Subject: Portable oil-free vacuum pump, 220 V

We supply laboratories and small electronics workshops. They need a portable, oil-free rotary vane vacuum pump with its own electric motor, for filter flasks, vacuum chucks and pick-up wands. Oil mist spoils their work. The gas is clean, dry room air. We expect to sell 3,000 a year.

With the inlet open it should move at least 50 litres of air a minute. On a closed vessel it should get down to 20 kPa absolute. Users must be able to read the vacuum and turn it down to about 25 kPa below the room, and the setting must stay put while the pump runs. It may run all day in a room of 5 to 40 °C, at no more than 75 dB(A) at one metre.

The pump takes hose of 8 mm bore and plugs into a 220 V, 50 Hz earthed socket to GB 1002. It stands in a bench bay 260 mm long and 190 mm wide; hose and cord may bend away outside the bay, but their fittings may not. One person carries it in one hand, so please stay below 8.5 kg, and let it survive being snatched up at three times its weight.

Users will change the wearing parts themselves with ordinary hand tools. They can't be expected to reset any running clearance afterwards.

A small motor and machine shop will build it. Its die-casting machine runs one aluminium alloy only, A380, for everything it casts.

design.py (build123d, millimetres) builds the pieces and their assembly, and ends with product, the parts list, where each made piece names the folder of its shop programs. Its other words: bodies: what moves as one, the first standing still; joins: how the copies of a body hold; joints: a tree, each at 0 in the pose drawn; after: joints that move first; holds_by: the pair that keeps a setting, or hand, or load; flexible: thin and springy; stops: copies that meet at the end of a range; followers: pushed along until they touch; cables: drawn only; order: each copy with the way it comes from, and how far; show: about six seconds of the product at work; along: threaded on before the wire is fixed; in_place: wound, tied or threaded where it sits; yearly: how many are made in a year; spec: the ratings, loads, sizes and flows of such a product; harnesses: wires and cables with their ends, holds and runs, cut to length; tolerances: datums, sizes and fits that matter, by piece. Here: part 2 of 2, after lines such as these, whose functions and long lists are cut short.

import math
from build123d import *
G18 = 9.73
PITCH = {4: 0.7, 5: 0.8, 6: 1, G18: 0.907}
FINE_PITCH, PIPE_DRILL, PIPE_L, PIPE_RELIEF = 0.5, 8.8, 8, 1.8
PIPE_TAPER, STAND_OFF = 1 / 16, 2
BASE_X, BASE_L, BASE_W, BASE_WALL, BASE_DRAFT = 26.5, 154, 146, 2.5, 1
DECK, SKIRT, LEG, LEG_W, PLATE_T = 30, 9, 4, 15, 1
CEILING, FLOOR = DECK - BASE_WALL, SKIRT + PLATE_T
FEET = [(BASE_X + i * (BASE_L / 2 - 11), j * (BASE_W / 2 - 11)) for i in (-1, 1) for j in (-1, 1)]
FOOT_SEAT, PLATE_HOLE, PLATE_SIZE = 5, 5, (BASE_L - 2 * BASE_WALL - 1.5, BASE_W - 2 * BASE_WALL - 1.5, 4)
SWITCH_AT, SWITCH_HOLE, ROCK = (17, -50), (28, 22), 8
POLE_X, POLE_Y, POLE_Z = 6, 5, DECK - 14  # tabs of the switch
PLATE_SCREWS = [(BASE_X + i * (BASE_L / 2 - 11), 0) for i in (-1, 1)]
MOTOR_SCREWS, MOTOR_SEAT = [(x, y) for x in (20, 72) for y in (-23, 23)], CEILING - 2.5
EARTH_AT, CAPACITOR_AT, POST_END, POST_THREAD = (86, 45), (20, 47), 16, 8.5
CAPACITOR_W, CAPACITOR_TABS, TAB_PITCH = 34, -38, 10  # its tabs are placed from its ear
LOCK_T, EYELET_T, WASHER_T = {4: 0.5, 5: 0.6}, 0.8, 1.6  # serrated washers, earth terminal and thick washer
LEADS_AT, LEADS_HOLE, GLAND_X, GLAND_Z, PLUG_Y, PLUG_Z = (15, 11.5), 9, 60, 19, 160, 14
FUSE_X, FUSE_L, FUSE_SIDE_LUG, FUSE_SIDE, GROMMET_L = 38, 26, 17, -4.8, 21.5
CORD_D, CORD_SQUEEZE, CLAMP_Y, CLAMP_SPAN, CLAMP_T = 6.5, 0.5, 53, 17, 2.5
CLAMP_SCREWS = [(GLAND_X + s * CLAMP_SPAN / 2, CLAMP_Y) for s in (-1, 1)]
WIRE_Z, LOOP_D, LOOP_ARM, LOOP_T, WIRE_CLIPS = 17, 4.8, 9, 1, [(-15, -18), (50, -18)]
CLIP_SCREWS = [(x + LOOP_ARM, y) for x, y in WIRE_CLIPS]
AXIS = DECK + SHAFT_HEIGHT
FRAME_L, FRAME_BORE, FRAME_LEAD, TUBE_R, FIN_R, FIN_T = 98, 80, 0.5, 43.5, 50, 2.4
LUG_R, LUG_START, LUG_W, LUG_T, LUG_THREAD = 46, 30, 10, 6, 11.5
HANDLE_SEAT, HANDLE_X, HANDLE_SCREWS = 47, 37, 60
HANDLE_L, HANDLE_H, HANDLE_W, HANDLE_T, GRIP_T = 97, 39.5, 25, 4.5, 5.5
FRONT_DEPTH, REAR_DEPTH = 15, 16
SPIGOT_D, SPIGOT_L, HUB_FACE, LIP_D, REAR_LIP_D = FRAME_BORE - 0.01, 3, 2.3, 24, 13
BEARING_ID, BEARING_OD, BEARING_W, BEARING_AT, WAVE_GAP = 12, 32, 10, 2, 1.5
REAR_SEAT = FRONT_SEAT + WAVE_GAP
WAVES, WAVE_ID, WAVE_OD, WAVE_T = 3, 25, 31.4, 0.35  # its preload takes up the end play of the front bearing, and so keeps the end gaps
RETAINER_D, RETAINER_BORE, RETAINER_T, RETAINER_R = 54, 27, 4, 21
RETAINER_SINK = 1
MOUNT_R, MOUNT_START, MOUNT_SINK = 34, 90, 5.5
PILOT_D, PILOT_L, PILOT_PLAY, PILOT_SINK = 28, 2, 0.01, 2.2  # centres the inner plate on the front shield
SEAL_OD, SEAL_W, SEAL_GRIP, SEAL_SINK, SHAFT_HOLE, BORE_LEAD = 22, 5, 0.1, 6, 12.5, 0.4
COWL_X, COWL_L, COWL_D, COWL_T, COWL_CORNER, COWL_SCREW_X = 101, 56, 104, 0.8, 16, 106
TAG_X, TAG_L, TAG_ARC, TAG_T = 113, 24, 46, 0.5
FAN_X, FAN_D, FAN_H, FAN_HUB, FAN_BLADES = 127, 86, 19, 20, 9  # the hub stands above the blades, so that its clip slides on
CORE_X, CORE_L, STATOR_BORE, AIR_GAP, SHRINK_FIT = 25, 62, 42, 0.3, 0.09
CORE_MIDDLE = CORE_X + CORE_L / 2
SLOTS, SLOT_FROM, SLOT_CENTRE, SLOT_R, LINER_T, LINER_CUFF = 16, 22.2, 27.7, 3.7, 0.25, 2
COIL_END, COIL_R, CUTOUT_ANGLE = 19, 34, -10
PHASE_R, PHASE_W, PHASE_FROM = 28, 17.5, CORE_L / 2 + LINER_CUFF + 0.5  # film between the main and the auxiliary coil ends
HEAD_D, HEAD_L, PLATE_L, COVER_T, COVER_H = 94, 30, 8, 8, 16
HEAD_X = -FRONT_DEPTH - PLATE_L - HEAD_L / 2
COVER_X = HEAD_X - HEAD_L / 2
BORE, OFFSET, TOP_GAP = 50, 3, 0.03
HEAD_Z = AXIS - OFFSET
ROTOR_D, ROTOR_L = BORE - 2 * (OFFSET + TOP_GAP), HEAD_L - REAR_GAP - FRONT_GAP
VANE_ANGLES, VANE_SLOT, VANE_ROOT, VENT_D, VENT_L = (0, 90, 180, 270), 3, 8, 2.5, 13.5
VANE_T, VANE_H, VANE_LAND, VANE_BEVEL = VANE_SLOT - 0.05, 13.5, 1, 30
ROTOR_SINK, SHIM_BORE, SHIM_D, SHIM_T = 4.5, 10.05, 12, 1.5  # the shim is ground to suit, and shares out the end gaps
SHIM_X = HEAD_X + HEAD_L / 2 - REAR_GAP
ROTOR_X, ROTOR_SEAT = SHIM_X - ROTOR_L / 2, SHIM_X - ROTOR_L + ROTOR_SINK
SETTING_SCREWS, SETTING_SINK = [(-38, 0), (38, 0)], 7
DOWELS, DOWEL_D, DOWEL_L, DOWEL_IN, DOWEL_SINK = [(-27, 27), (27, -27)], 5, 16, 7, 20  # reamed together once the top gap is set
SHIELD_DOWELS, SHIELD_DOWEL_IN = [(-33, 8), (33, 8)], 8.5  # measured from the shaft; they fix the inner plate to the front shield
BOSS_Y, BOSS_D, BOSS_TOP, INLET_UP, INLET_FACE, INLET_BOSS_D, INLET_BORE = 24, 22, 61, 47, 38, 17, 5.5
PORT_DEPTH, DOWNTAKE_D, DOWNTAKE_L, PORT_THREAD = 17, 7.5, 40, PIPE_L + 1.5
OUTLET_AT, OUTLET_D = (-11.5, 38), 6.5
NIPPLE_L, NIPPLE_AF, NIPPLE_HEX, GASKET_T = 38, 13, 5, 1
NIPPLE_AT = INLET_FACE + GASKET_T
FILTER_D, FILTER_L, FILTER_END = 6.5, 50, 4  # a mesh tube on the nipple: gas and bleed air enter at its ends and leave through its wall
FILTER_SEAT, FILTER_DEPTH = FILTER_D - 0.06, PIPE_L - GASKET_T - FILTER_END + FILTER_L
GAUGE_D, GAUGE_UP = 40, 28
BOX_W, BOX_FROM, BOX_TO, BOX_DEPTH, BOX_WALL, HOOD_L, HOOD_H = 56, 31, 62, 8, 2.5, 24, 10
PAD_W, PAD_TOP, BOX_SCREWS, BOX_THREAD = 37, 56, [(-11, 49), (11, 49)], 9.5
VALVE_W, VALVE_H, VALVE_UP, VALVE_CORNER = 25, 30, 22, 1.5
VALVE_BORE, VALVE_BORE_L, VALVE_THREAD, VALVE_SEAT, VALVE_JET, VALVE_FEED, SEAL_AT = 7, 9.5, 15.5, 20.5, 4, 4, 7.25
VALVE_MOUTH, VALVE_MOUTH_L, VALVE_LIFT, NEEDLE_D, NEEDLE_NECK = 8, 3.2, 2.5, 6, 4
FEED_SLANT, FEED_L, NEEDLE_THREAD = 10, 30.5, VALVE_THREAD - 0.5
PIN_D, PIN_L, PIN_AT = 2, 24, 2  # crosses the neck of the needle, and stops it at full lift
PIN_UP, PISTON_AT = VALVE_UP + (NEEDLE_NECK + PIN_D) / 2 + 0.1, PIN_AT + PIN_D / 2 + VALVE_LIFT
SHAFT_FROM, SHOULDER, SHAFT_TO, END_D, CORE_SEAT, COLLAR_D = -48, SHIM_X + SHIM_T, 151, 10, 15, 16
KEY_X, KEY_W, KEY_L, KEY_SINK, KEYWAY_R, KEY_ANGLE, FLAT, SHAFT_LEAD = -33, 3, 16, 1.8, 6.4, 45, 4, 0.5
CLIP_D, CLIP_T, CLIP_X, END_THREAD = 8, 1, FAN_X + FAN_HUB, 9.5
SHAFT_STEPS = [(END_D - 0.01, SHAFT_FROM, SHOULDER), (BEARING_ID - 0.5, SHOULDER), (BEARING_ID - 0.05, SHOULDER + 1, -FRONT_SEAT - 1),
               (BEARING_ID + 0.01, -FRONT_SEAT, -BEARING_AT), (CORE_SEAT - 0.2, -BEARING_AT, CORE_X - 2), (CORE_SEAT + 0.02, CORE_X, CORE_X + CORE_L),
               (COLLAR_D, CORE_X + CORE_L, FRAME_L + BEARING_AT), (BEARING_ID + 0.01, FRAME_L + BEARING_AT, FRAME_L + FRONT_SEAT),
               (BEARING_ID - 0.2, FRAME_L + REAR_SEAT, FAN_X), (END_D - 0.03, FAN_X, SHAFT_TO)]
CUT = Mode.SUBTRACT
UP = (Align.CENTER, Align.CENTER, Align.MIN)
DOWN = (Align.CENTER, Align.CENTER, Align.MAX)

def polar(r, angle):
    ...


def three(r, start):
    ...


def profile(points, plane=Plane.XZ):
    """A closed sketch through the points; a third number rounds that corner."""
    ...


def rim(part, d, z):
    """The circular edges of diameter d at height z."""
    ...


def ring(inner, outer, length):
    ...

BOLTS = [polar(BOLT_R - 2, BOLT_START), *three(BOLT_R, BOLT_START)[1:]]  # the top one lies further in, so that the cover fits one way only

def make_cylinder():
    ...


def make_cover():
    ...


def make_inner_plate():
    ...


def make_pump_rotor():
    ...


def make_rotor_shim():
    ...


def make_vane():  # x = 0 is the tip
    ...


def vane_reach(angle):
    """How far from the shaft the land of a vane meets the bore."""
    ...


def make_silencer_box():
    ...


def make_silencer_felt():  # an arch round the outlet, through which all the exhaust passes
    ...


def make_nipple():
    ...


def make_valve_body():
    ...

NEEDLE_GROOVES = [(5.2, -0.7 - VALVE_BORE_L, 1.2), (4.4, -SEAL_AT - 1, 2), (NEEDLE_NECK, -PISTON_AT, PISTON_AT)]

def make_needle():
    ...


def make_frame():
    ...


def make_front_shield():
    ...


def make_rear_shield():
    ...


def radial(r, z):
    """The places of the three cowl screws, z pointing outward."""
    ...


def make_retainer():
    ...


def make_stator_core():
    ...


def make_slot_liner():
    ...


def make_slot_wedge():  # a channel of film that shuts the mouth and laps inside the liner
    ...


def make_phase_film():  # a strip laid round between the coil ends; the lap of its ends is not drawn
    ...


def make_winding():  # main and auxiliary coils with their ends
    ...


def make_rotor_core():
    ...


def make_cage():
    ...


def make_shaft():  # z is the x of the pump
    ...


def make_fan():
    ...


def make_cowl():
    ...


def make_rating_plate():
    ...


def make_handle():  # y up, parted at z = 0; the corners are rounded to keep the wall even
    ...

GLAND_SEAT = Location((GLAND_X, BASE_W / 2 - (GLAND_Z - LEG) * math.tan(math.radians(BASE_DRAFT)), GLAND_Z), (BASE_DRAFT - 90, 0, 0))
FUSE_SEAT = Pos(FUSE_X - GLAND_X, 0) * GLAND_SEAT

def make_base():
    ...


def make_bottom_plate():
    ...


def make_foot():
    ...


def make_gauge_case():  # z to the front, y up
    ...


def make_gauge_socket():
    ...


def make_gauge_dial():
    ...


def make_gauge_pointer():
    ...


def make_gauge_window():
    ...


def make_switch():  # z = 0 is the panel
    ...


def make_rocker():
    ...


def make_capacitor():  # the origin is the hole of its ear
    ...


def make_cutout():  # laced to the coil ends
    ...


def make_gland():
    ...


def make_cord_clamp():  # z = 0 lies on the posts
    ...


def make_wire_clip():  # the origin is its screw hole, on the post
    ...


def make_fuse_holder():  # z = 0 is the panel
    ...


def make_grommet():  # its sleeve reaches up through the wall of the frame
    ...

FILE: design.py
def make_plug():  # pins of GB 1002, 10 A; the cord enters at the origin
    with BuildPart() as part:
        extrude(profile([(-6, 0), (6, 0), (7, 14, 6), (17, 24, 6), (17, 38, 2), (-17, 38, 2), (-17, 24, 6), (-7, 14, 6)], Plane.XY), amount=PLUG_Z, both=True)
        for r, angle, lean, length in ((10.3, 90, 0, 21), (7.9, -30, 30, 18), (7.9, 210, -30, 18)):
            x, z = polar(r, angle)
            with Locations(Location((x, 38, z - 3), (0, lean, 0))):
                Box(1.5, length, 6.4, align=(Align.CENTER, Align.MIN, Align.CENTER))
    return part.part


def make_filter():
    with BuildPart() as part:
        add(ring(INLET_BORE, FILTER_D, FILTER_L))
        with Locations((0, 0, FILTER_L / 2)):
            Box(3.5, 8, FILTER_L - 2 * FILTER_END - 1, mode=CUT)
    return part.part


def make_shaft_seal():  # z = 0 is its back; the lip points to the room air, which presses it on
    r, lip = (SEAL_OD + SEAL_GRIP) / 2, SHAFT_STEPS[2][0] / 2
    with BuildPart() as part:
        revolve(profile([(lip + 1.5, 0), (r, 0, 0.4), (r, SEAL_W), (lip + 2.5, SEAL_W), (lip + 2.5, 1.8), (lip + 1.8, 1.8), (lip + 0.7, 3.2),
                         (lip + 0.7, SEAL_W - 0.5), (lip, SEAL_W - 0.5), (lip, 3), (lip + 1.5, 1)]), Axis.Z)
    return part.part


def make_pin(d, length):
    with BuildPart() as part:
        Cylinder(d / 2, length, align=UP)
        chamfer(part.edges().filter_by(GeomType.CIRCLE), d / 10)
    return part.part


def make_wave_washer():  # 3 high when free, drawn pressed to 0.2 over its gap
    lift = (WAVE_GAP + 0.2 - WAVE_T) / 2
    with BuildPart() as part:
        for angle in range(0, 360 // WAVES + 1, 10):
            with BuildSketch(Plane.XZ.rotated((0, 0, angle))):
                with Locations((WAVE_ID / 2, lift * (1 - math.cos(math.radians(WAVES * angle))))):
                    Rectangle((WAVE_OD - WAVE_ID) / 2, WAVE_T, align=Align.MIN)
        wave = loft(mode=Mode.PRIVATE)
        with PolarLocations(0, WAVES):
            add(wave)
    return part.part


def make_bearing_ring(outer):
    with BuildPart() as part:
        add(ring(19, BEARING_OD, BEARING_W) if outer else ring(BEARING_ID, 18.4, BEARING_W))
        with Locations((0, 0, BEARING_W / 2)):
            Torus(11, 2.5 if outer else 2.52, mode=Mode.ADD if outer else CUT)
        chamfer([e for z in (0, BEARING_W) for e in rim(part, BEARING_OD if outer else BEARING_ID, z)], 0.3)
    return part.part


def make_key():
    with BuildPart() as part:
        with BuildSketch(Plane.YZ):
            SlotOverall(KEY_L, KEY_W, rotation=90)
        extrude(amount=KEY_W)
    return part.part


def make_clip():
    with BuildPart() as part:
        add(ring(CLIP_D, 16, CLIP_T))
        Box(10, 6.6, 4, align=(Align.MIN, Align.CENTER, Align.CENTER), mode=CUT)
    return part.part


def make_o_ring():
    with BuildPart() as part:
        Torus(3, 0.75)
    return part.part


def make_screw(kind, d, length):
    """Cap, button, hexagon, pan, countersunk or set screw; z = 0 bears on the work or lies flush with it."""
    with BuildPart() as part:
        Cylinder(d / 2, length, align=DOWN)
        chamfer(part.edges().sort_by(Axis.Z)[0], 0.5)
        if kind == "hexagon":
            with BuildSketch():
                RegularPolygon(0.8 * d, 6, major_radius=False)
            extrude(amount=0.7 * d)
            revolve(profile([(0.8 * d, 0.7 * d), (d, 0.7 * d), (d, 0.55 * d)]), Axis.Z, mode=CUT)
        elif kind == "pan":
            revolve(profile([(0, 0), (d, 0), (d, 3.1, 1.8), (0, 3.1)]), Axis.Z)
            with Locations((0, 0, 3.1)), PolarLocations(0, 2, 0, 180):
                Box(d, 0.9, 1.8, align=DOWN, mode=CUT)
        else:
            top = {"cap": d, "button": 0.55 * d}.get(kind, 0)
            if kind == "cap":
                Cylinder(0.75 * d + 0.5, d, align=UP)
            elif kind == "button":
                revolve(profile([(0, 0), (0.95 * d, 0), (0.8 * d, top, 2), (0, top)]), Axis.Z)
            elif kind == "countersunk":
                Cone(d / 2, 1.12 * d, 0.62 * d, align=DOWN)
            with BuildSketch(Plane.XY.offset(top)):
                RegularPolygon((d - 1 if kind == "cap" else 2.5) / 2, 6, major_radius=False)
            extrude(amount=-0.45 * d, mode=CUT)
    return part.part


def to_rear(x, z=AXIS, y=0):
    return Plane((x, y, z), (0, 1, 0), (1, 0, 0)).location


def to_front(x, z=AXIS, y=0):
    return Plane((x, y, z), (0, -1, 0), (-1, 0, 0)).location


def from_below(place, z):
    return Location((*place, z), (180, 0, 0))


PORT_Z, INLET_Z = HEAD_Z + BOSS_TOP + STAND_OFF, HEAD_Z + INLET_UP
GAUGE = to_front(HEAD_X, PORT_Z + GAUGE_UP, -BOSS_Y)
VALVE = to_front(HEAD_X - VALVE_W / 2, PORT_Z + VALVE_UP, BOSS_Y)
NIPPLE = Location((HEAD_X, -NIPPLE_AT, INLET_Z), (90, 0, 0))
PAD = to_front(COVER_X - COVER_H, HEAD_Z)
SHAFT = to_rear(0) * Rot(0, 0, KEY_ANGLE)

if __name__ == "__main__":
    vane, liner, wedge, foot = make_vane(), make_slot_liner(), make_slot_wedge(), make_foot()
    inner_ring, outer_ring = make_bearing_ring(False), make_bearing_ring(True)
    cap_screw, flush_screw, pan_screw = make_screw("cap", 5, 16), make_screw("countersunk", 4, 16), make_screw("pan", 4, 8)
    short_screw, washer = make_screw("cap", 5, 12), ring(4.3, 12, WASHER_T)
    handle_seats = [Location((HANDLE_X + s * HANDLE_SCREWS / 2, 0, AXIS + HANDLE_SEAT + HANDLE_T)) for s in (-1, 1)]
    bearings = [to_front(-BEARING_AT), to_rear(FRAME_L + BEARING_AT)]
    assembly = Compound(children=[
        to_rear(0) * make_frame(),  # Frame-1
        to_rear(CORE_X) * make_stator_core(),  # Stator core-1
        Location((CORE_MIDDLE, 0, AXIS + (FRAME_BORE + SHRINK_FIT) / 2 + 5)) * make_screw("set", 5, 5),  # Stator screw-1
        *[to_rear(CORE_X - LINER_CUFF) * p * liner for p in PolarLocations(0, SLOTS)],  # Slot liner
        *[to_rear(CORE_X - LINER_CUFF) * p * wedge for p in PolarLocations(0, SLOTS)],  # Slot wedge
        to_rear(CORE_MIDDLE) * make_winding(),  # Winding-1
        *[end(CORE_MIDDLE) * Pos(0, 0, PHASE_FROM) * make_phase_film() for end in (to_front, to_rear)],  # Phase film
        to_rear(LEADS_AT[0]) * Rot(0, 0, CUTOUT_ANGLE) * make_cutout(),  # Thermal cutout-1
        SHAFT * make_shaft(),  # Shaft-1
        to_rear(CORE_X) * make_rotor_core(),  # Rotor core-1
        to_rear(CORE_X) * make_cage(),  # Cage-1
        *[p * inner_ring for p in bearings],  # Bearing inner ring
        *[p * outer_ring for p in bearings],  # Bearing outer ring
        to_rear(-BEARING_AT) * make_retainer(),  # Bearing retainer-1
        to_front(0) * make_front_shield(),  # Front shield-1
        *[to_front(RETAINER_SINK - FRONT_DEPTH) * Pos(p) * flush_screw for p in three(RETAINER_R, LUG_START)],  # Retainer screw
        to_front(FRAME_L + REAR_SEAT) * make_wave_washer(),  # Wave washer-1
        to_rear(FRAME_L) * make_rear_shield(),  # Rear shield-1
        *[end * Pos(p) * cap_screw for end in (to_front(-LUG_T), to_rear(FRAME_L + LUG_T)) for p in three(LUG_R, LUG_START)],  # Shield screw
        SHAFT * Pos(0, 0, FAN_X) * make_fan(),  # Fan-1
        SHAFT * Pos(0, 0, CLIP_X) * make_clip(),  # Fan clip-1
        to_rear(COWL_X) * make_cowl(),  # Cowl-1
        *[to_rear(COWL_SCREW_X) * p * pan_screw for p in radial(COWL_D / 2, 0)],  # Cowl screw
        to_rear(TAG_X) * Rot(0, 0, 90 - TAG_ARC / 2) * make_rating_plate(),  # Rating plate-1
        to_front(-FRONT_DEPTH - PLATE_L, HEAD_Z) * make_inner_plate(),  # Inner plate-1
        to_rear(-FRONT_DEPTH - SEAL_SINK) * make_shaft_seal(),  # Shaft seal-1
        *[to_front(MOUNT_SINK - FRONT_DEPTH - PLATE_L) * Pos(p) * short_screw for p in three(MOUNT_R, MOUNT_START)],  # Inner plate screw
        *[to_front(SHIELD_DOWEL_IN - FRONT_DEPTH) * Pos(p) * make_pin(DOWEL_D, DOWEL_L) for p in SHIELD_DOWELS],  # Shield dowel
        to_rear(SHIM_X) * make_rotor_shim(),  # Rotor shim-1
        SHAFT * Pos(END_D / 2 - KEY_SINK, 0, KEY_X) * make_key(),  # Key-1
        to_rear(ROTOR_X) * make_pump_rotor(),  # Pump rotor-1
        to_front(ROTOR_SEAT) * washer,  # Rotor washer-1
        to_front(ROTOR_SEAT - WASHER_T) * make_screw("button", 4, 10),  # Rotor screw-1
        *[to_rear(HEAD_X) * Rot(0, 0, a) * Pos(vane_reach(a), 0) * vane for a in VANE_ANGLES],  # Vane
        to_front(HEAD_X, HEAD_Z) * make_cylinder(),  # Cylinder-1
        *[to_front(COVER_X + SETTING_SINK, HEAD_Z) * Pos(p) * make_screw("cap", 6, 30) for p in SETTING_SCREWS],  # Cylinder screw
        *[to_front(HEAD_X + HEAD_L / 2 + DOWEL_IN, HEAD_Z) * Pos(p) * make_pin(DOWEL_D, DOWEL_L) for p in DOWELS],  # Dowel
        to_front(COVER_X, HEAD_Z) * make_cover(),  # Cover-1
        *[PAD * Pos(p) * make_screw("hexagon", 5, 25) for p in BOLTS],  # Cover bolt
        PAD * make_silencer_box(),  # Silencer box-1
        PAD * make_silencer_felt(),  # Silencer felt-1
        *[PAD * Pos(*p, BOX_DEPTH) * flush_screw for p in BOX_SCREWS],  # Silencer screw
        NIPPLE * Pos(0, 0, -GASKET_T - FILTER_DEPTH) * make_filter(),  # Inlet filter-1
        NIPPLE * Pos(0, 0, -GASKET_T) * ring(10, 13.5, GASKET_T),  # Nipple washer-1
        NIPPLE * make_nipple(),  # Hose nipple-1
        Location((HEAD_X, BOSS_Y, PORT_Z)) * make_valve_body(),  # Valve body-1
        VALVE * make_needle(),  # Valve needle-1
        VALVE * Pos(0, 0, -SEAL_AT) * make_o_ring(),  # Needle O-ring-1
        Location((HEAD_X - VALVE_W / 2 + PIN_AT, BOSS_Y + PIN_L / 2, PORT_Z + PIN_UP), (90, 0, 0)) * make_pin(PIN_D, PIN_L),  # Needle stop pin-1
        Location((HEAD_X, -BOSS_Y, PORT_Z)) * make_gauge_socket(),  # Gauge socket-1
        GAUGE * make_gauge_case(),  # Gauge case-1
        GAUGE * Pos(0, 0, 7) * make_gauge_dial(),  # Gauge dial-1
        GAUGE * Location((0, 0, 7), -45) * make_gauge_pointer(),  # Gauge pointer-1
        GAUGE * Pos(0, 0, 11) * make_gauge_window(),  # Gauge window-1
        Location((HANDLE_X, 0, AXIS + HANDLE_SEAT), (90, 0, 0)) * make_handle(),  # Handle-1
        *[p * washer for p in handle_seats],  # Handle washer
        *[p * Pos(0, 0, WASHER_T) * make_screw("hexagon", 4, 12) for p in handle_seats],  # Handle screw
        Location((0, 0, 0)) * make_base(),  # Base-1
        *[from_below(p, MOTOR_SEAT) * ring(5.3, 10, LOCK_T[5]) for p in MOTOR_SCREWS],  # Frame lock washer
        *[from_below(p, MOTOR_SEAT - LOCK_T[5]) * short_screw for p in MOTOR_SCREWS],  # Frame screw
        Location((*SWITCH_AT, DECK)) * make_switch(),  # Switch-1
        Location((*SWITCH_AT, DECK), (0, -ROCK, 0)) * make_rocker(),  # Switch rocker-1
        Location((*CAPACITOR_AT, POST_END)) * make_capacitor(),  # Capacitor-1
        from_below(CAPACITOR_AT, POST_END - 2) * pan_screw,  # Capacitor screw-1
        from_below(EARTH_AT, POST_END) * ring(4.3, 8, LOCK_T[4]),  # Earth lock washer-1
        from_below(EARTH_AT, POST_END - LOCK_T[4] - EYELET_T) * pan_screw,  # Earth screw-1
        Location((*LEADS_AT, CEILING)) * make_grommet(),  # Grommet-1
        GLAND_SEAT * make_gland(),  # Cord gland-1
        Location((GLAND_X, CLAMP_Y, POST_END)) * make_cord_clamp(),  # Cord clamp-1
        *[from_below(p, POST_END - CLAMP_T) * pan_screw for p in CLAMP_SCREWS],  # Clamp screw
        *[Location((*p, POST_END)) * make_wire_clip() for p in CLIP_SCREWS],  # Wire clip
        *[from_below(p, POST_END - 2 * LOOP_T) * pan_screw for p in CLIP_SCREWS],  # Clip screw
        FUSE_SEAT * make_fuse_holder(),  # Fuse holder-1
        Location((GLAND_X, PLUG_Y, PLUG_Z)) * make_plug(),  # Mains plug-1
        Location((0, 0, SKIRT)) * make_bottom_plate(),  # Bottom plate-1
        *[from_below(p, SKIRT) * pan_screw for p in PLATE_SCREWS],  # Bottom screw
        *[Location((*p, 0)) * foot for p in FEET],  # Foot
        *[from_below(p, FOOT_SEAT) * make_screw("pan", 4, 12) for p in FEET],  # Foot screw
    ])


def copies(name, count):
    return [f"{name}-{k + 1}" for k in range(count)]


def put(names, way, travel):
    return {"put": names, "from": way, "travel": travel}


def made(folder, material, finish, **more):
    return {"folder": folder, "material": material, "finish": finish, **more}


def thread(male, d, pitch, start, end):
    return {"male": male, "d": d, "pitch": pitch, "from": start, "to": end}


FRONT, REAR, NEAR, FAR, ABOVE, BELOW = [-1, 0, 0], [1, 0, 0], [0, -1, 0], [0, 1, 0], [0, 0, 1], [0, 0, -1]
FAR_WALL = [0, *polar(1, BASE_DRAFT)]  # square to the drafted wall of the base
STEM_THREAD = thread(True, G18, PITCH[G18], [0, 0, -PIPE_RELIEF], [0, 0, -PIPE_L])
GAUGE_NAME = "Bourdon vacuum gauge 40 mm, 0 to -0.1 MPa, bottom entry R1/8 taper"
SWITCH_NAME = "double-pole rocker switch 250 V 6 A, snap-in for a 28 x 22 cut-out, 4.8 mm tabs"
BEARING_NAME = "deep-groove ball bearing 6201-2RS, 12 x 32 x 10, sealed and greased for life"
SILVER = "#b9bac4 paint"
BLEED_OPEN = 360 * VALVE_LIFT / FINE_PITCH
LEAD, AMPS, AUXILIARY_AMPS = "0.5 mm2 silicone", 0.9, 0.5


def on_coil(r, angle):
    """A point beside the coil ends, in the plane of the lead hole."""
    y, z = polar(r, angle)
    return [LEADS_AT[0], y, AXIS + z]


def round_coil(angle):
    return [0, *polar(1, angle)]


def lugs(side):  # all push-on terminals are fully insulated
    x, y = SWITCH_AT[0] + side * (POLE_X + 2), SWITCH_AT[1]
    return {"on": "Switch-1", "by": "flag 4.8", "at": [x, y, POLE_Z], "out": [side, 0, 0], "pins": {"L": [x, y - POLE_Y, POLE_Z], "N": [x, y + POLE_Y, POLE_Z]}}


def fuse_lug(x, depth):
    return {"on": "Fuse holder-1", "by": "spade 2.8", "at": (FUSE_SEAT * Pos(x, 0, -depth - 1)).position, "out": NEAR}


def sleeved(*via):
    return {"via": via, "cover": "sleeve"}


def limits(datums, *features):
    return {"general": "ISO 2768-mK", "datums": datums, "features": features}


def ground(*at):
    return {"at": at, "place": 0.008, "ra": 0.4}


def on_shaft(step):
    d, start, end = SHAFT_STEPS[step]
    return [-d / 2, 0, (start + end) / 2]


product = {
    "name": "Oil-free rotary vane vacuum pump",
    "yearly": 3000,
    "pieces": {
        "Frame": made("frame", "aluminium 6063-T6", "#c9cad2 paint"),
        "Stator core": made("stator_core", "electrical steel M400-50A", "steel"),
        "Slot liner": made("slot_liner", "polyester film", "white plastic"),
        "Slot wedge": made("slot_wedge", "polyester film", "white plastic"),
        "Phase film": made("phase_film", "polyester film", "white plastic"),
        "Winding": made("winding", "copper winding", "copper"),
        "Shaft": made("shaft", "steel C45", "steel"),
        "Rotor core": made("rotor_core", "electrical steel M400-50A", "steel"),
        "Cage": made("cage", "aluminium A380", "aluminium"),
        "Bearing retainer": made("retainer", "mild steel S235", "zinc steel"),
        "Front shield": made("front_shield", "aluminium A380", SILVER),
        "Rear shield": made("rear_shield", "aluminium A380", "aluminium"),
        "Fan": made("fan", "PP", "black plastic"),
        "Cowl": made("cowl", "steel DC01", "#dcdce6 paint"),
        "Rating plate": made("rating_plate", "aluminium 1050-H14", "aluminium"),
        "Inner plate": made("inner_plate", "cast iron", SILVER),
        "Pump rotor": made("pump_rotor", "ductile iron", "steel"),
        "Rotor shim": made("rotor_shim", "steel C45", "steel"),
        "Vane": made("vane", "graphite", "graphite"),
        "Cylinder": made("cylinder", "cast iron", SILVER, threads=[
            *[thread(False, G18, PITCH[G18], [x, BOSS_TOP, 0], [x, BOSS_TOP - PORT_THREAD, 0]) for x in (-BOSS_Y, BOSS_Y)],
            thread(False, G18, PITCH[G18], [INLET_FACE, INLET_UP, 0], [INLET_FACE - PORT_THREAD, INLET_UP, 0])]),
        "Cover": made("cover", "cast iron", SILVER),
        "Silencer box": made("silencer_box", "aluminium A380", "#a9acba paint"),
        "Silencer felt": made("silencer_felt", "felt", "felt"),
        "Hose nipple": made("nipple", "brass C360", "nickel", threads=[STEM_THREAD]),
        "Valve body": made("valve_body", "aluminium 6061-T6", "aluminium", threads=[
            STEM_THREAD, thread(False, NEEDLE_D, FINE_PITCH, [VALVE_BORE_L - VALVE_W / 2, 0, VALVE_UP], [VALVE_THREAD - VALVE_W / 2, 0, VALVE_UP])]),
        "Valve needle": made("needle", "brass C360", "nickel", threads=[thread(True, NEEDLE_D, FINE_PITCH, [0, 0, NEEDLE_GROOVES[0][1]], [0, 0, -NEEDLE_THREAD])]),
        "Handle": made("handle", "PA6-GF30", "#26242c plastic"),
        "Base": made("base", "aluminium A380", "#6c6f86 paint"),
        "Bottom plate": made("bottom_plate", "galvanised steel DX51D", "zinc steel"),
        "Foot": made("foot", "rubber NR", "black rubber"),
        "Bearing inner ring": {"bought": BEARING_NAME, "material": "bearing steel 100Cr6", "finish": "steel", "grams": 12},
        "Bearing outer ring": {"bought": BEARING_NAME, "material": "bearing steel 100Cr6", "finish": "steel", "grams": 25},
        "Shaft seal": {"bought": "rotary shaft seal 12 x 22 x 5, stainless case, dry-running lip of graphite-filled PTFE", "material": "PTFE", "finish": "stainless steel", "grams": 5},
        "Dowel": {"bought": "ISO2338 5x16"},
        "Shield dowel": {"bought": "ISO2338 5x16"},
        "Needle stop pin": {"bought": "coiled spring pin ISO 8750 2 x 24", "material": "stainless spring steel 301", "finish": "stainless steel"},
        "Nipple washer": {"bought": "sealing washer G1/8, 10 x 13.5 x 1", "material": "PTFE", "finish": "white plastic"},
        "Cord clamp": {"bought": "strain relief bar for cord of 6 to 7 mm, holes 17 apart", "material": "PA6-GF30 V0", "finish": "black plastic"},
        "Wire clip": {"bought": "nylon P-clip 4.8 for M4", "material": "PA6 V0", "finish": "white plastic"},
        "Wave washer": {"bought": f"wave spring washer {WAVE_ID} x {WAVE_OD} x {WAVE_T}, {WAVES} waves, free height 3, 50 to 70 N at height {WAVE_GAP}",
                        "material": "spring steel", "finish": "blackened steel", "flexible": True},
        "Key": {"bought": "parallel key DIN 6885 A 3 x 3 x 16", "material": "steel C45", "finish": "steel"},
        "Earth lock washer": {"bought": "serrated lock washer DIN 6798 A 4.3", "material": "spring steel", "finish": "zinc steel"},
        # These bite through the coat of the earthed base, and so earth the frame.
        "Frame lock washer": {"bought": "serrated lock washer DIN 6798 A 5.3", "material": "spring steel", "finish": "zinc steel"},
        **{name: {"bought": "thick washer DIN 7349 4.3 x 12 x 1.6", "material": "steel", "finish": "blackened steel"} for name in ("Handle washer", "Rotor washer")},
        "Fan clip": {"bought": "DIN6799 8"},
        "Needle O-ring": {"bought": "ORING 4.5x1.5", "material": "rubber FKM"},
        "Inlet filter": {"bought": "wire mesh filter tube 6.5 x 50 with end ferrules, 40 um", "material": "stainless steel 304", "finish": "stainless steel", "grams": 2},
        "Gauge socket": {"bought": GAUGE_NAME, "material": "brass", "finish": "brass", "grams": 12, "threads": [STEM_THREAD]},
        "Gauge case": {"bought": GAUGE_NAME, "material": "steel", "finish": "chrome", "grams": 35},
        "Gauge dial": {"bought": GAUGE_NAME, "material": "aluminium", "finish": "white paint", "grams": 2},
        "Gauge pointer": {"bought": GAUGE_NAME, "material": "aluminium", "finish": "black paint", "grams": 0.1},
        "Gauge window": {"bought": GAUGE_NAME, "material": "acrylic", "finish": "clear", "grams": 2},
        "Switch": {"bought": SWITCH_NAME, "material": "PA6 V0", "finish": "black plastic", "grams": 10},
        "Switch rocker": {"bought": SWITCH_NAME, "material": "PC V0", "finish": "#d0242c plastic", "grams": 2},
        "Capacitor": {"bought": "film run capacitor CBB61 5 uF 450 V with ear and 4.8 mm tabs", "material": "PBT-GF30 V0", "finish": "black plastic", "grams": 32},
        "Thermal cutout": {"bought": "bimetal thermal cut-out 130 C 250 V 5 A, sleeved, with silicone leads", "material": "PBT-GF30 V0", "finish": "white plastic", "grams": 2},
        "Fuse holder": {"bought": "touch-proof panel fuse holder M12 x 1, hexagon collar, 2.8 mm tabs, with fuse 5 x 20 T 2 A 250 V, with thread lock", "material": "PBT-GF30 V0",
                        "finish": "black plastic", "grams": 6, "threads": [thread(True, 12, 1, [0, 0, 0], [0, 0, -10])]},
        "Grommet": {"bought": "sleeved rubber grommet 7 x 9 x 2.5, 23 long", "material": "rubber EPDM", "finish": "black rubber"},
        "Cord gland": {"bought": "GLAND M12", "finish": "black plastic"},
        "Mains plug": {"bought": "moulded three-pin mains plug 250 V 10 A of the cord set", "material": "PVC", "finish": "black plastic", "grams": 35},
        "Cylinder screw": {"bought": "ISO4762 M6x30"},
        "Cover bolt": {"bought": "ISO4017 M5x25", "finish": "chrome"},
        "Handle screw": {"bought": "ISO4017 M4x12 with thread lock", "finish": "blackened steel"},
        "Rotor screw": {"bought": "ISO7380 M4x10 with thread lock"},
        "Stator screw": {"bought": "ISO4026 M5x5 with thread lock"},
        "Foot screw": {"bought": "ISO7045 M4x12 with thread lock"},
        "Shield screw": {"bought": "ISO4762 M5x16 with thread lock", "finish": "zinc steel"},
        "Inner plate screw": {"bought": "ISO4762 M5x12 with thread lock", "finish": "zinc steel"},
        "Frame screw": {"bought": "ISO4762 M5x12", "finish": "zinc steel"},
        **{name: {"bought": "ISO10642 M4x16 with thread lock", "finish": "zinc steel"} for name in ("Retainer screw", "Silencer screw")},
        **{name: {"bought": "ISO7045 M4x8 with thread lock"} for name in ("Cowl screw", "Capacitor screw", "Clamp screw", "Clip screw")},
        **{name: {"bought": "ISO7045 M4x8"} for name in ("Earth screw", "Bottom screw")},
    },
    "bodies": {
        "housing": ["Frame-1"],
        "shaft": ["Shaft-1", "Rotor core-1", "Cage-1", *copies("Bearing inner ring", 2), "Key-1", "Pump rotor-1", "Rotor shim-1", "Rotor washer-1",
                  "Rotor screw-1", "Fan-1", "Fan clip-1"],
        **{name.lower(): [name] for name in copies("Vane", 4)},
        "needle": ["Valve needle-1", "Needle O-ring-1"],
        "pointer": ["Gauge pointer-1"],
        "rocker": ["Switch rocker-1"],
    },
    "joins": [
        ["Stator core-1", "Frame-1", "press"],  # shrunk into the heated frame
        # Impregnating varnish bonds liners, wedges, phase films and the cut-out, which is laced on first
        *[[name, other, "glue"] for name in copies("Slot liner", SLOTS) + copies("Slot wedge", SLOTS) for other in ("Stator core-1", "Winding-1")],
        *[[name, "Winding-1", "glue"] for name in ["Thermal cutout-1", *copies("Phase film", 2)]],
        ["Cage-1", "Rotor core-1", "overmould"],
        ["Rotor core-1", "Shaft-1", "press"],  # shrunk on at 250 C, which opens its bore by 0.04
        *[[name, "Shaft-1", "press"] for name in copies("Bearing inner ring", 2)],
        ["Shaft seal-1", "Inner plate-1", "press"],
        *[[name, "Inner plate-1", "press"] for name in copies("Dowel", 2) + copies("Shield dowel", 2)],
        ["Needle stop pin-1", "Valve body-1", "press"],
        ["Fan clip-1", "Shaft-1", "snap"],
        ["Rating plate-1", "Cowl-1", "glue"],
        ["Inlet filter-1", "Hose nipple-1", "press"],  # it comes out with the nipple, and is blown through
        ["Switch-1", "Base-1", "snap"],
    ],
    "joints": [
        {"name": "motor", "type": "hinge", "on": "housing", "moves": "shaft", "at": [0, 0, AXIS], "axis": REAR},
        *[{"name": f"vane {k + 1}", "type": "slide", "on": "shaft", "moves": f"vane-{k + 1}", "at": [HEAD_X, 0, AXIS], "axis": round_coil(a),
           "range": [VANE_ROOT + VANE_H - vane_reach(a), BORE / 2 + OFFSET - vane_reach(a)]} for k, a in enumerate(VANE_ANGLES)],
        {"name": "bleed", "type": "screw", "on": "housing", "moves": "needle", "at": VALVE.position, "axis": FRONT, "pitch": FINE_PITCH,
         "range": [0, BLEED_OPEN], "holds_by": ["Needle O-ring-1", "Valve body-1"]},
        {"name": "gauge", "type": "hinge", "on": "housing", "moves": "pointer", "at": GAUGE.position, "axis": FRONT, "range": [0, 270], "holds_by": "load"},
        {"name": "switch", "type": "hinge", "on": "housing", "moves": "rocker", "at": [*SWITCH_AT, DECK], "axis": FAR, "range": [0, 2 * ROCK],
         "holds_by": ["Switch rocker-1", "Switch-1"]},
    ],
    "stops": [{"joint": "bleed", "at": 0, "between": ["Valve needle-1", "Valve body-1"]},
              {"joint": "bleed", "at": BLEED_OPEN, "between": ["Valve needle-1", "Needle stop pin-1"]},
              *[{"joint": "switch", "at": at, "between": ["Switch rocker-1", "Switch-1"]} for at in (0, 2 * ROCK)]],
    # Neither spring nor weight keeps a vane on the bore, but centrifugal force, 3 N at 2,800 rpm
    "followers": [{"joint": f"vane {k + 1}", "between": [name, "Cylinder-1"], "toward": 1} for k, name in enumerate(copies("Vane", 4))],
    "order": [
        {"put": ["Frame-1"]},
        {"group": "stator", "steps": [
            {"put": ["Stator core-1"]}, put(copies("Slot liner", SLOTS), REAR, 70), {"put": ["Winding-1"], "in_place": "wound"},
            put(copies("Slot wedge", SLOTS), REAR, 90),  # they follow the coils in, before the coil ends are formed
            put(["Phase film-1"], FRONT, 20), put(["Phase film-2"], REAR, 20), put(["Thermal cutout-1"], FAR, 20)]},
        put(["@stator"], REAR, 100), put(["Stator screw-1"], ABOVE, 10),
        {"group": "armature", "steps": [
            {"put": ["Rotor core-1"]}, put(["Cage-1"], REAR, 80),  # the cage is cast through the core, not slid in
            put(["Shaft-1"], REAR, 145), put(["Bearing retainer-1"], FRONT, 60),
            put(["Bearing inner ring-1", "Bearing outer ring-1"], FRONT, 60), put(["Bearing inner ring-2", "Bearing outer ring-2"], REAR, 60),
            put(["Front shield-1"], FRONT, 60), put(copies("Retainer screw", 3), FRONT, 20)]},
        put(["@armature"], FRONT, 155), put(copies("Shield screw", 3), FRONT, 20),
        put(["Wave washer-1"], REAR, 50), put(["Rear shield-1"], REAR, 60), put(copies("Shield screw", 6)[3:], REAR, 20),
        put(["Fan-1"], REAR, 30), put(["Fan clip-1"], round_coil(KEY_ANGLE + 180), 55),
        put(["Cowl-1"], REAR, 60),
        *[put([name], round_coil(MOUNT_START + 120 * k), 12) for k, name in enumerate(copies("Cowl screw", 3))],
        put(["Rating plate-1"], ABOVE, 10),
        {"group": "plate", "steps": [{"put": ["Inner plate-1"]}, put(["Shaft seal-1"], REAR, 10)]},
        put(["@plate"], FRONT, 45), put(copies("Inner plate screw", 3), FRONT, 20), put(copies("Shield dowel", 2), FRONT, 20),
        put(["Rotor shim-1"], FRONT, 30), put(["Key-1"], round_coil(KEY_ANGLE), 10), put(["Pump rotor-1"], FRONT, 35),
        put(["Rotor washer-1"], FRONT, 10), put(["Rotor screw-1"], FRONT, 15),
        put(["Cylinder-1"], FRONT, 35), put(copies("Cylinder screw", 2), FRONT, 40), put(copies("Dowel", 2), FRONT, 40), put(copies("Vane", 4), FRONT, 35),
        put(["Cover-1"], FRONT, 20), put(copies("Cover bolt", 3), FRONT, 30),
        {"group": "silencer", "steps": [{"put": ["Silencer box-1"]}, put(["Silencer felt-1"], REAR, 25)]},
        put(["@silencer"], FRONT, 25), put(copies("Silencer screw", 2), FRONT, 20),
        put(["Handle-1"], ABOVE, 20), put(copies("Handle washer", 2), ABOVE, 5), put(copies("Handle screw", 2), ABOVE, 14),
        {"group": "base", "steps": [
            {"put": ["Base-1"]}, put(["Switch-1", "Switch rocker-1"], ABOVE, 20), put(["Grommet-1"], ABOVE, 10), put(["Cord gland-1"], FAR_WALL, 12),
            put(["Fuse holder-1"], FAR_WALL, 35), put(["Capacitor-1", "Earth lock washer-1"], BELOW, 30), put(["Capacitor screw-1", "Earth screw-1"], BELOW, 25)]},
        put(["@base"], BELOW, 30), put(copies("Frame lock washer", 4), BELOW, 30), put(copies("Frame screw", 4), BELOW, 40),
        put(["Mains plug-1"], FAR, 20),  # the bare end of its cord is fed through the gland
        put(["Cord clamp-1", *copies("Wire clip", 2)], BELOW, 20), put(copies("Clamp screw", 2) + copies("Clip screw", 2), BELOW, 25),
        put(["Bottom plate-1"], BELOW, 15), put(copies("Bottom screw", 2), BELOW, 15), put(copies("Foot", 4), BELOW, 15), put(copies("Foot screw", 4), BELOW, 20),
        {"group": "inlet", "steps": [{"put": ["Hose nipple-1"]}, put(["Nipple washer-1"], FAR, 10), put(["Inlet filter-1"], FAR, 10)]},
        put(["@inlet"], NEAR, 60),
        {"group": "needle", "steps": [{"put": ["Valve needle-1"]}, put(["Needle O-ring-1"], REAR, 20)]},
        put(["Valve body-1"], ABOVE, 15), put(["@needle"], FRONT, 25), put(["Needle stop pin-1"], FAR, 30),
        put([f"Gauge {name}-1" for name in ("socket", "case", "dial", "pointer", "window")], ABOVE, 15),
    ],
    "harnesses": [
        {"name": "Motor leads", "after": "Frame screw-1",  # they come with the stator and are fed through frame and base as these go on
         "ends": {"coils": {"on": "Winding-1", "by": "lead", "at": [*LEADS_AT, AXIS - math.sqrt(COIL_R ** 2 - LEADS_AT[1] ** 2)], "out": BELOW, "row": REAR, "pitch": 1.8},
                  "cutout": {"on": "Thermal cutout-1", "by": "lead", "at": on_coil(COIL_R + 2, CUTOUT_ANGLE), "out": round_coil(CUTOUT_ANGLE - 90), "row": REAR, "pitch": 2},
                  "capacitor": {"on": "Capacitor-1", "by": "spade 4.8", "at": [CAPACITOR_AT[0] + CAPACITOR_TABS, CAPACITOR_AT[1] - CAPACITOR_W / 2 - 1, WIRE_Z],
                                "out": NEAR, "row": REAR, "pitch": TAB_PITCH},
                  "switch": lugs(-1)},
         "holds": {"mouth": {"at": [*LEADS_AT, DECK + 14], "along": BELOW}, "fork": {"at": [WIRE_CLIPS[0][0], -8, WIRE_Z], "along": NEAR},
                   "clip": {"by": "Wire clip-1", "at": [*WIRE_CLIPS[0], WIRE_Z], "along": NEAR}},
         "runs": [["coils", 10, "mouth"], sleeved("cutout", 46, "mouth"), sleeved("mouth", 63, [*LEADS_AT, CEILING - 2], [0, 8, WIRE_Z], "fork"),
                  ["capacitor", 26, "fork"], sleeved("fork", 10, "clip", 47, [-13, -42, WIRE_Z], "switch")],
         "wires": [["L switched", "switch.L", "cutout.1", f"{LEAD} red", AMPS], ["common", "cutout.2", "coils.3", f"{LEAD} white", AMPS],
                   ["N switched", "coils.1", "switch.N", f"{LEAD} blue", AMPS], ["auxiliary", "coils.2", "capacitor.2", f"{LEAD} yellow", AUXILIARY_AMPS],
                   ["N switched", "capacitor.1", "switch.N", f"{LEAD} blue", AUXILIARY_AMPS]]},
        {"name": "Mains cord", "after": "Mains plug-1",
         "ends": {"plug": {"on": "Mains plug-1", "by": "mould", "at": [GLAND_X, PLUG_Y, PLUG_Z], "out": NEAR},
                  "strip": {"by": "strip", "at": [GLAND_X, CLAMP_Y - 21, GLAND_Z], "along": NEAR},
                  "fuse in": fuse_lug(0, FUSE_L), "fuse out": fuse_lug(FUSE_SIDE, FUSE_SIDE_LUG), "switch": lugs(1),
                  "earth": {"on": "Earth lock washer-1", "by": "ring M4", "at": [*EARTH_AT, POST_END - LOCK_T[4]], "out": NEAR, "row": BELOW}},
         "holds": {"gland": {"by": "Cord gland-1", "at": [GLAND_X, BASE_W / 2 + 7, GLAND_Z], "along": NEAR},
                   "clamp": {"by": "Cord clamp-1", "at": [GLAND_X, CLAMP_Y, GLAND_Z], "along": NEAR}, "part": {"at": [GLAND_X, 18, GLAND_Z], "along": NEAR},
                   "clip": {"by": "Wire clip-2", "at": [*WIRE_CLIPS[1], WIRE_Z], "along": NEAR}},
         "runs": [["plug", 82, "gland", 27, "clamp", 21, "strip", 14, "part", 39, "clip"], sleeved("clip", 48, [48, -42, WIRE_Z], "switch"),
                  ["part", 112, [69, -15, WIRE_Z - 2], [84, -14, WIRE_Z - 2], "earth"],
                  sleeved("part", 54, [49, 5, WIRE_Z], "fuse in"), sleeved("fuse out", 71, [32, 8, WIRE_Z], "clip")],
         "cables": [{"kind": "3x0.75 H05VV-F mains cable", "d": CORD_D, "from": "plug", "to": "strip",
                     "cores": [["L", "L", "1", "brown", AMPS], ["N", "N", "2", "blue", AMPS], ["PE", "PE", "3", "green-yellow"]]}],
         "wires": [["L", "strip.1", "fuse in.1", "0.75 mm2 brown", AMPS], ["L fused", "fuse out.1", "switch.L", "0.75 mm2 brown", AMPS],
                   ["N", "strip.2", "switch.N", "0.75 mm2 blue", AMPS], ["PE", "strip.3", "earth.1", "0.75 mm2 green-yellow"]]},
    ],
    "show": [{"move": {"switch": 2 * ROCK}, "seconds": 0.5},
             {"move": {"motor": 1080, "gauge": 230}, "seconds": 2.5, "steady": True},
             {"move": {"motor": 2160, "bleed": 1080, "gauge": 140}, "seconds": 2.5, "steady": True},
             {"move": {"switch": 0, "gauge": 0}, "seconds": 0.7}],
    "tolerances": {
        "Cylinder": limits([[0, -35, -HEAD_L / 2], [0, -BORE / 2, 0]], {"at": [0, -BORE / 2, 0], "size": "H6", "ra": 0.4}, ground(0, -35, HEAD_L / 2)),
        "Cover": limits([[0, 0, 0]], ground(0, 0, 0)),
        "Inner plate": limits([[0, -25, -PLATE_L], [PILOT_D / 2, OFFSET, 1 - PLATE_L]], ground(0, -25, 0),
                              {"at": [PILOT_D / 2, OFFSET, 1 - PLATE_L], "size": "H7"},
                              {"at": [SEAL_OD / 2, OFFSET, -PLATE_L / 2], "size": "H8", "position": 0.05, "ra": 0.8}),
        "Pump rotor": limits([[10, 10, ROTOR_L / 2], [-END_D / 2, 0, 0]], ground(10, 10, -ROTOR_L / 2), {"at": [-END_D / 2, 0, 0], "size": "H6"},
                             {"at": [*polar(ROTOR_D / 2, 45), 0], "size": "h6", "position": 0.01, "ra": 0.4},
                             *[ground(*(Rot(0, 0, a) * Pos(15, s * VANE_SLOT / 2, 8)).position) for a in VANE_ANGLES for s in (-1, 1)]),
        "Rotor shim": limits([[SHIM_D / 2 - 0.5, 0, 0]], ground(SHIM_D / 2 - 0.5, 0, SHIM_T)),
        "Vane": limits([[-7, VANE_T / 2, 0], [-7, 0, -ROTOR_L / 2]], ground(-7, -VANE_T / 2, 0), ground(-7, 0, ROTOR_L / 2)),
        "Shaft": limits([on_shaft(3), on_shaft(7)], *[{"at": on_shaft(k), "size": size, "position": 0.01, "ra": 0.4}
                                                      for k, size in ((0, [0, 0.006]), (2, "h8"), (3, "h5"), (5, [0, 0.008]), (7, "h5"))]),
        "Frame": limits([], {"at": [FRAME_BORE / 2, 0, FRAME_L / 2], "size": "H7"}),
        **{name: limits([[TUBE_R - 1, 0, 0], [SPIGOT_D / 2, 0, -1]], {"at": [SPIGOT_D / 2, 0, -1], "size": "js6"},
                        {"at": [BEARING_OD / 2, 0, 7], "size": "H6", "position": 0.02, "ra": 0.8}, *more)
           for name, more in (("Rear shield", []), ("Front shield", [{"at": [35, 0, FRONT_DEPTH], "place": 0.015, "ra": 0.8},
                                                                     {"at": [PILOT_D / 2, 0, FRONT_DEPTH + 1], "size": "js6", "position": 0.04}]))},
        "together": [["Cylinder", "Inner plate"], ["Inner plate", "Front shield"]],
    },

    "spec": {"size": [234, None, None], "grams": 7300, "volts": 220, "watts": 120, "rpm": 2800, "mbar": 150, "range_c": [5, 40],
             "vacuum": ["Cylinder-1", "Cover-1", "Inner plate-1", "Shaft seal-1", "Hose nipple-1", "Valve body-1"], "meets": ["dry air"],
             "wetted": ["Cylinder-1", "Cover-1", "Inner plate-1", "Pump rotor-1", *copies("Vane", 4), "Hose nipple-1", "Valve body-1", "Valve needle-1",
                        "Needle O-ring-1", "Inlet filter-1", "Gauge socket-1", "Shaft-1", "Key-1", "Silencer box-1", "Silencer felt-1",
                        "Shaft seal-1", "Rotor shim-1", "Rotor washer-1", "Rotor screw-1", "Nipple washer-1"],
             "mates": [["Cylinder-1", "G1/8", [HEAD_X, -INLET_FACE, INLET_Z], NEAR],
                       ["Hose nipple-1", "hose tail 8", [HEAD_X, -NIPPLE_AT - NIPPLE_L, INLET_Z], NEAR]],
             "loads": [{"joint": "motor", "newton_metres": 0.41},
                       {"on": "Handle-1", "newtons": 250, "way": ABOVE, "at": [HANDLE_X, 0, AXIS + HANDLE_SEAT + HANDLE_H - GRIP_T]}],
             # The vanes always part inlet from outlet: one passage leads to the growing cell, another from the shrinking one.
             # The 0.85 bar is a vacuum, below the room
             "flows": [{"of": "air", "bar": 0.85, "in": [HEAD_X, 2 - NIPPLE_AT - NIPPLE_L, INLET_Z], "out": [HEAD_X, -19, HEAD_Z - 13]},
                       {"of": "air", "bar": 0.2, "in": [HEAD_X, 23, HEAD_Z + 7], "out": [COVER_X - COVER_H - 2, -OUTLET_AT[0], HEAD_Z + OUTLET_AT[1]]},
                       {"of": "air", "bar": 0.85, "in": [HEAD_X + VALVE_W / 2 - 1, BOSS_Y, PORT_Z + VALVE_UP], "out": [HEAD_X, 0, INLET_Z],
                        "open": {"bleed": 1440}, "shut": {"bleed": 0}}]},
}
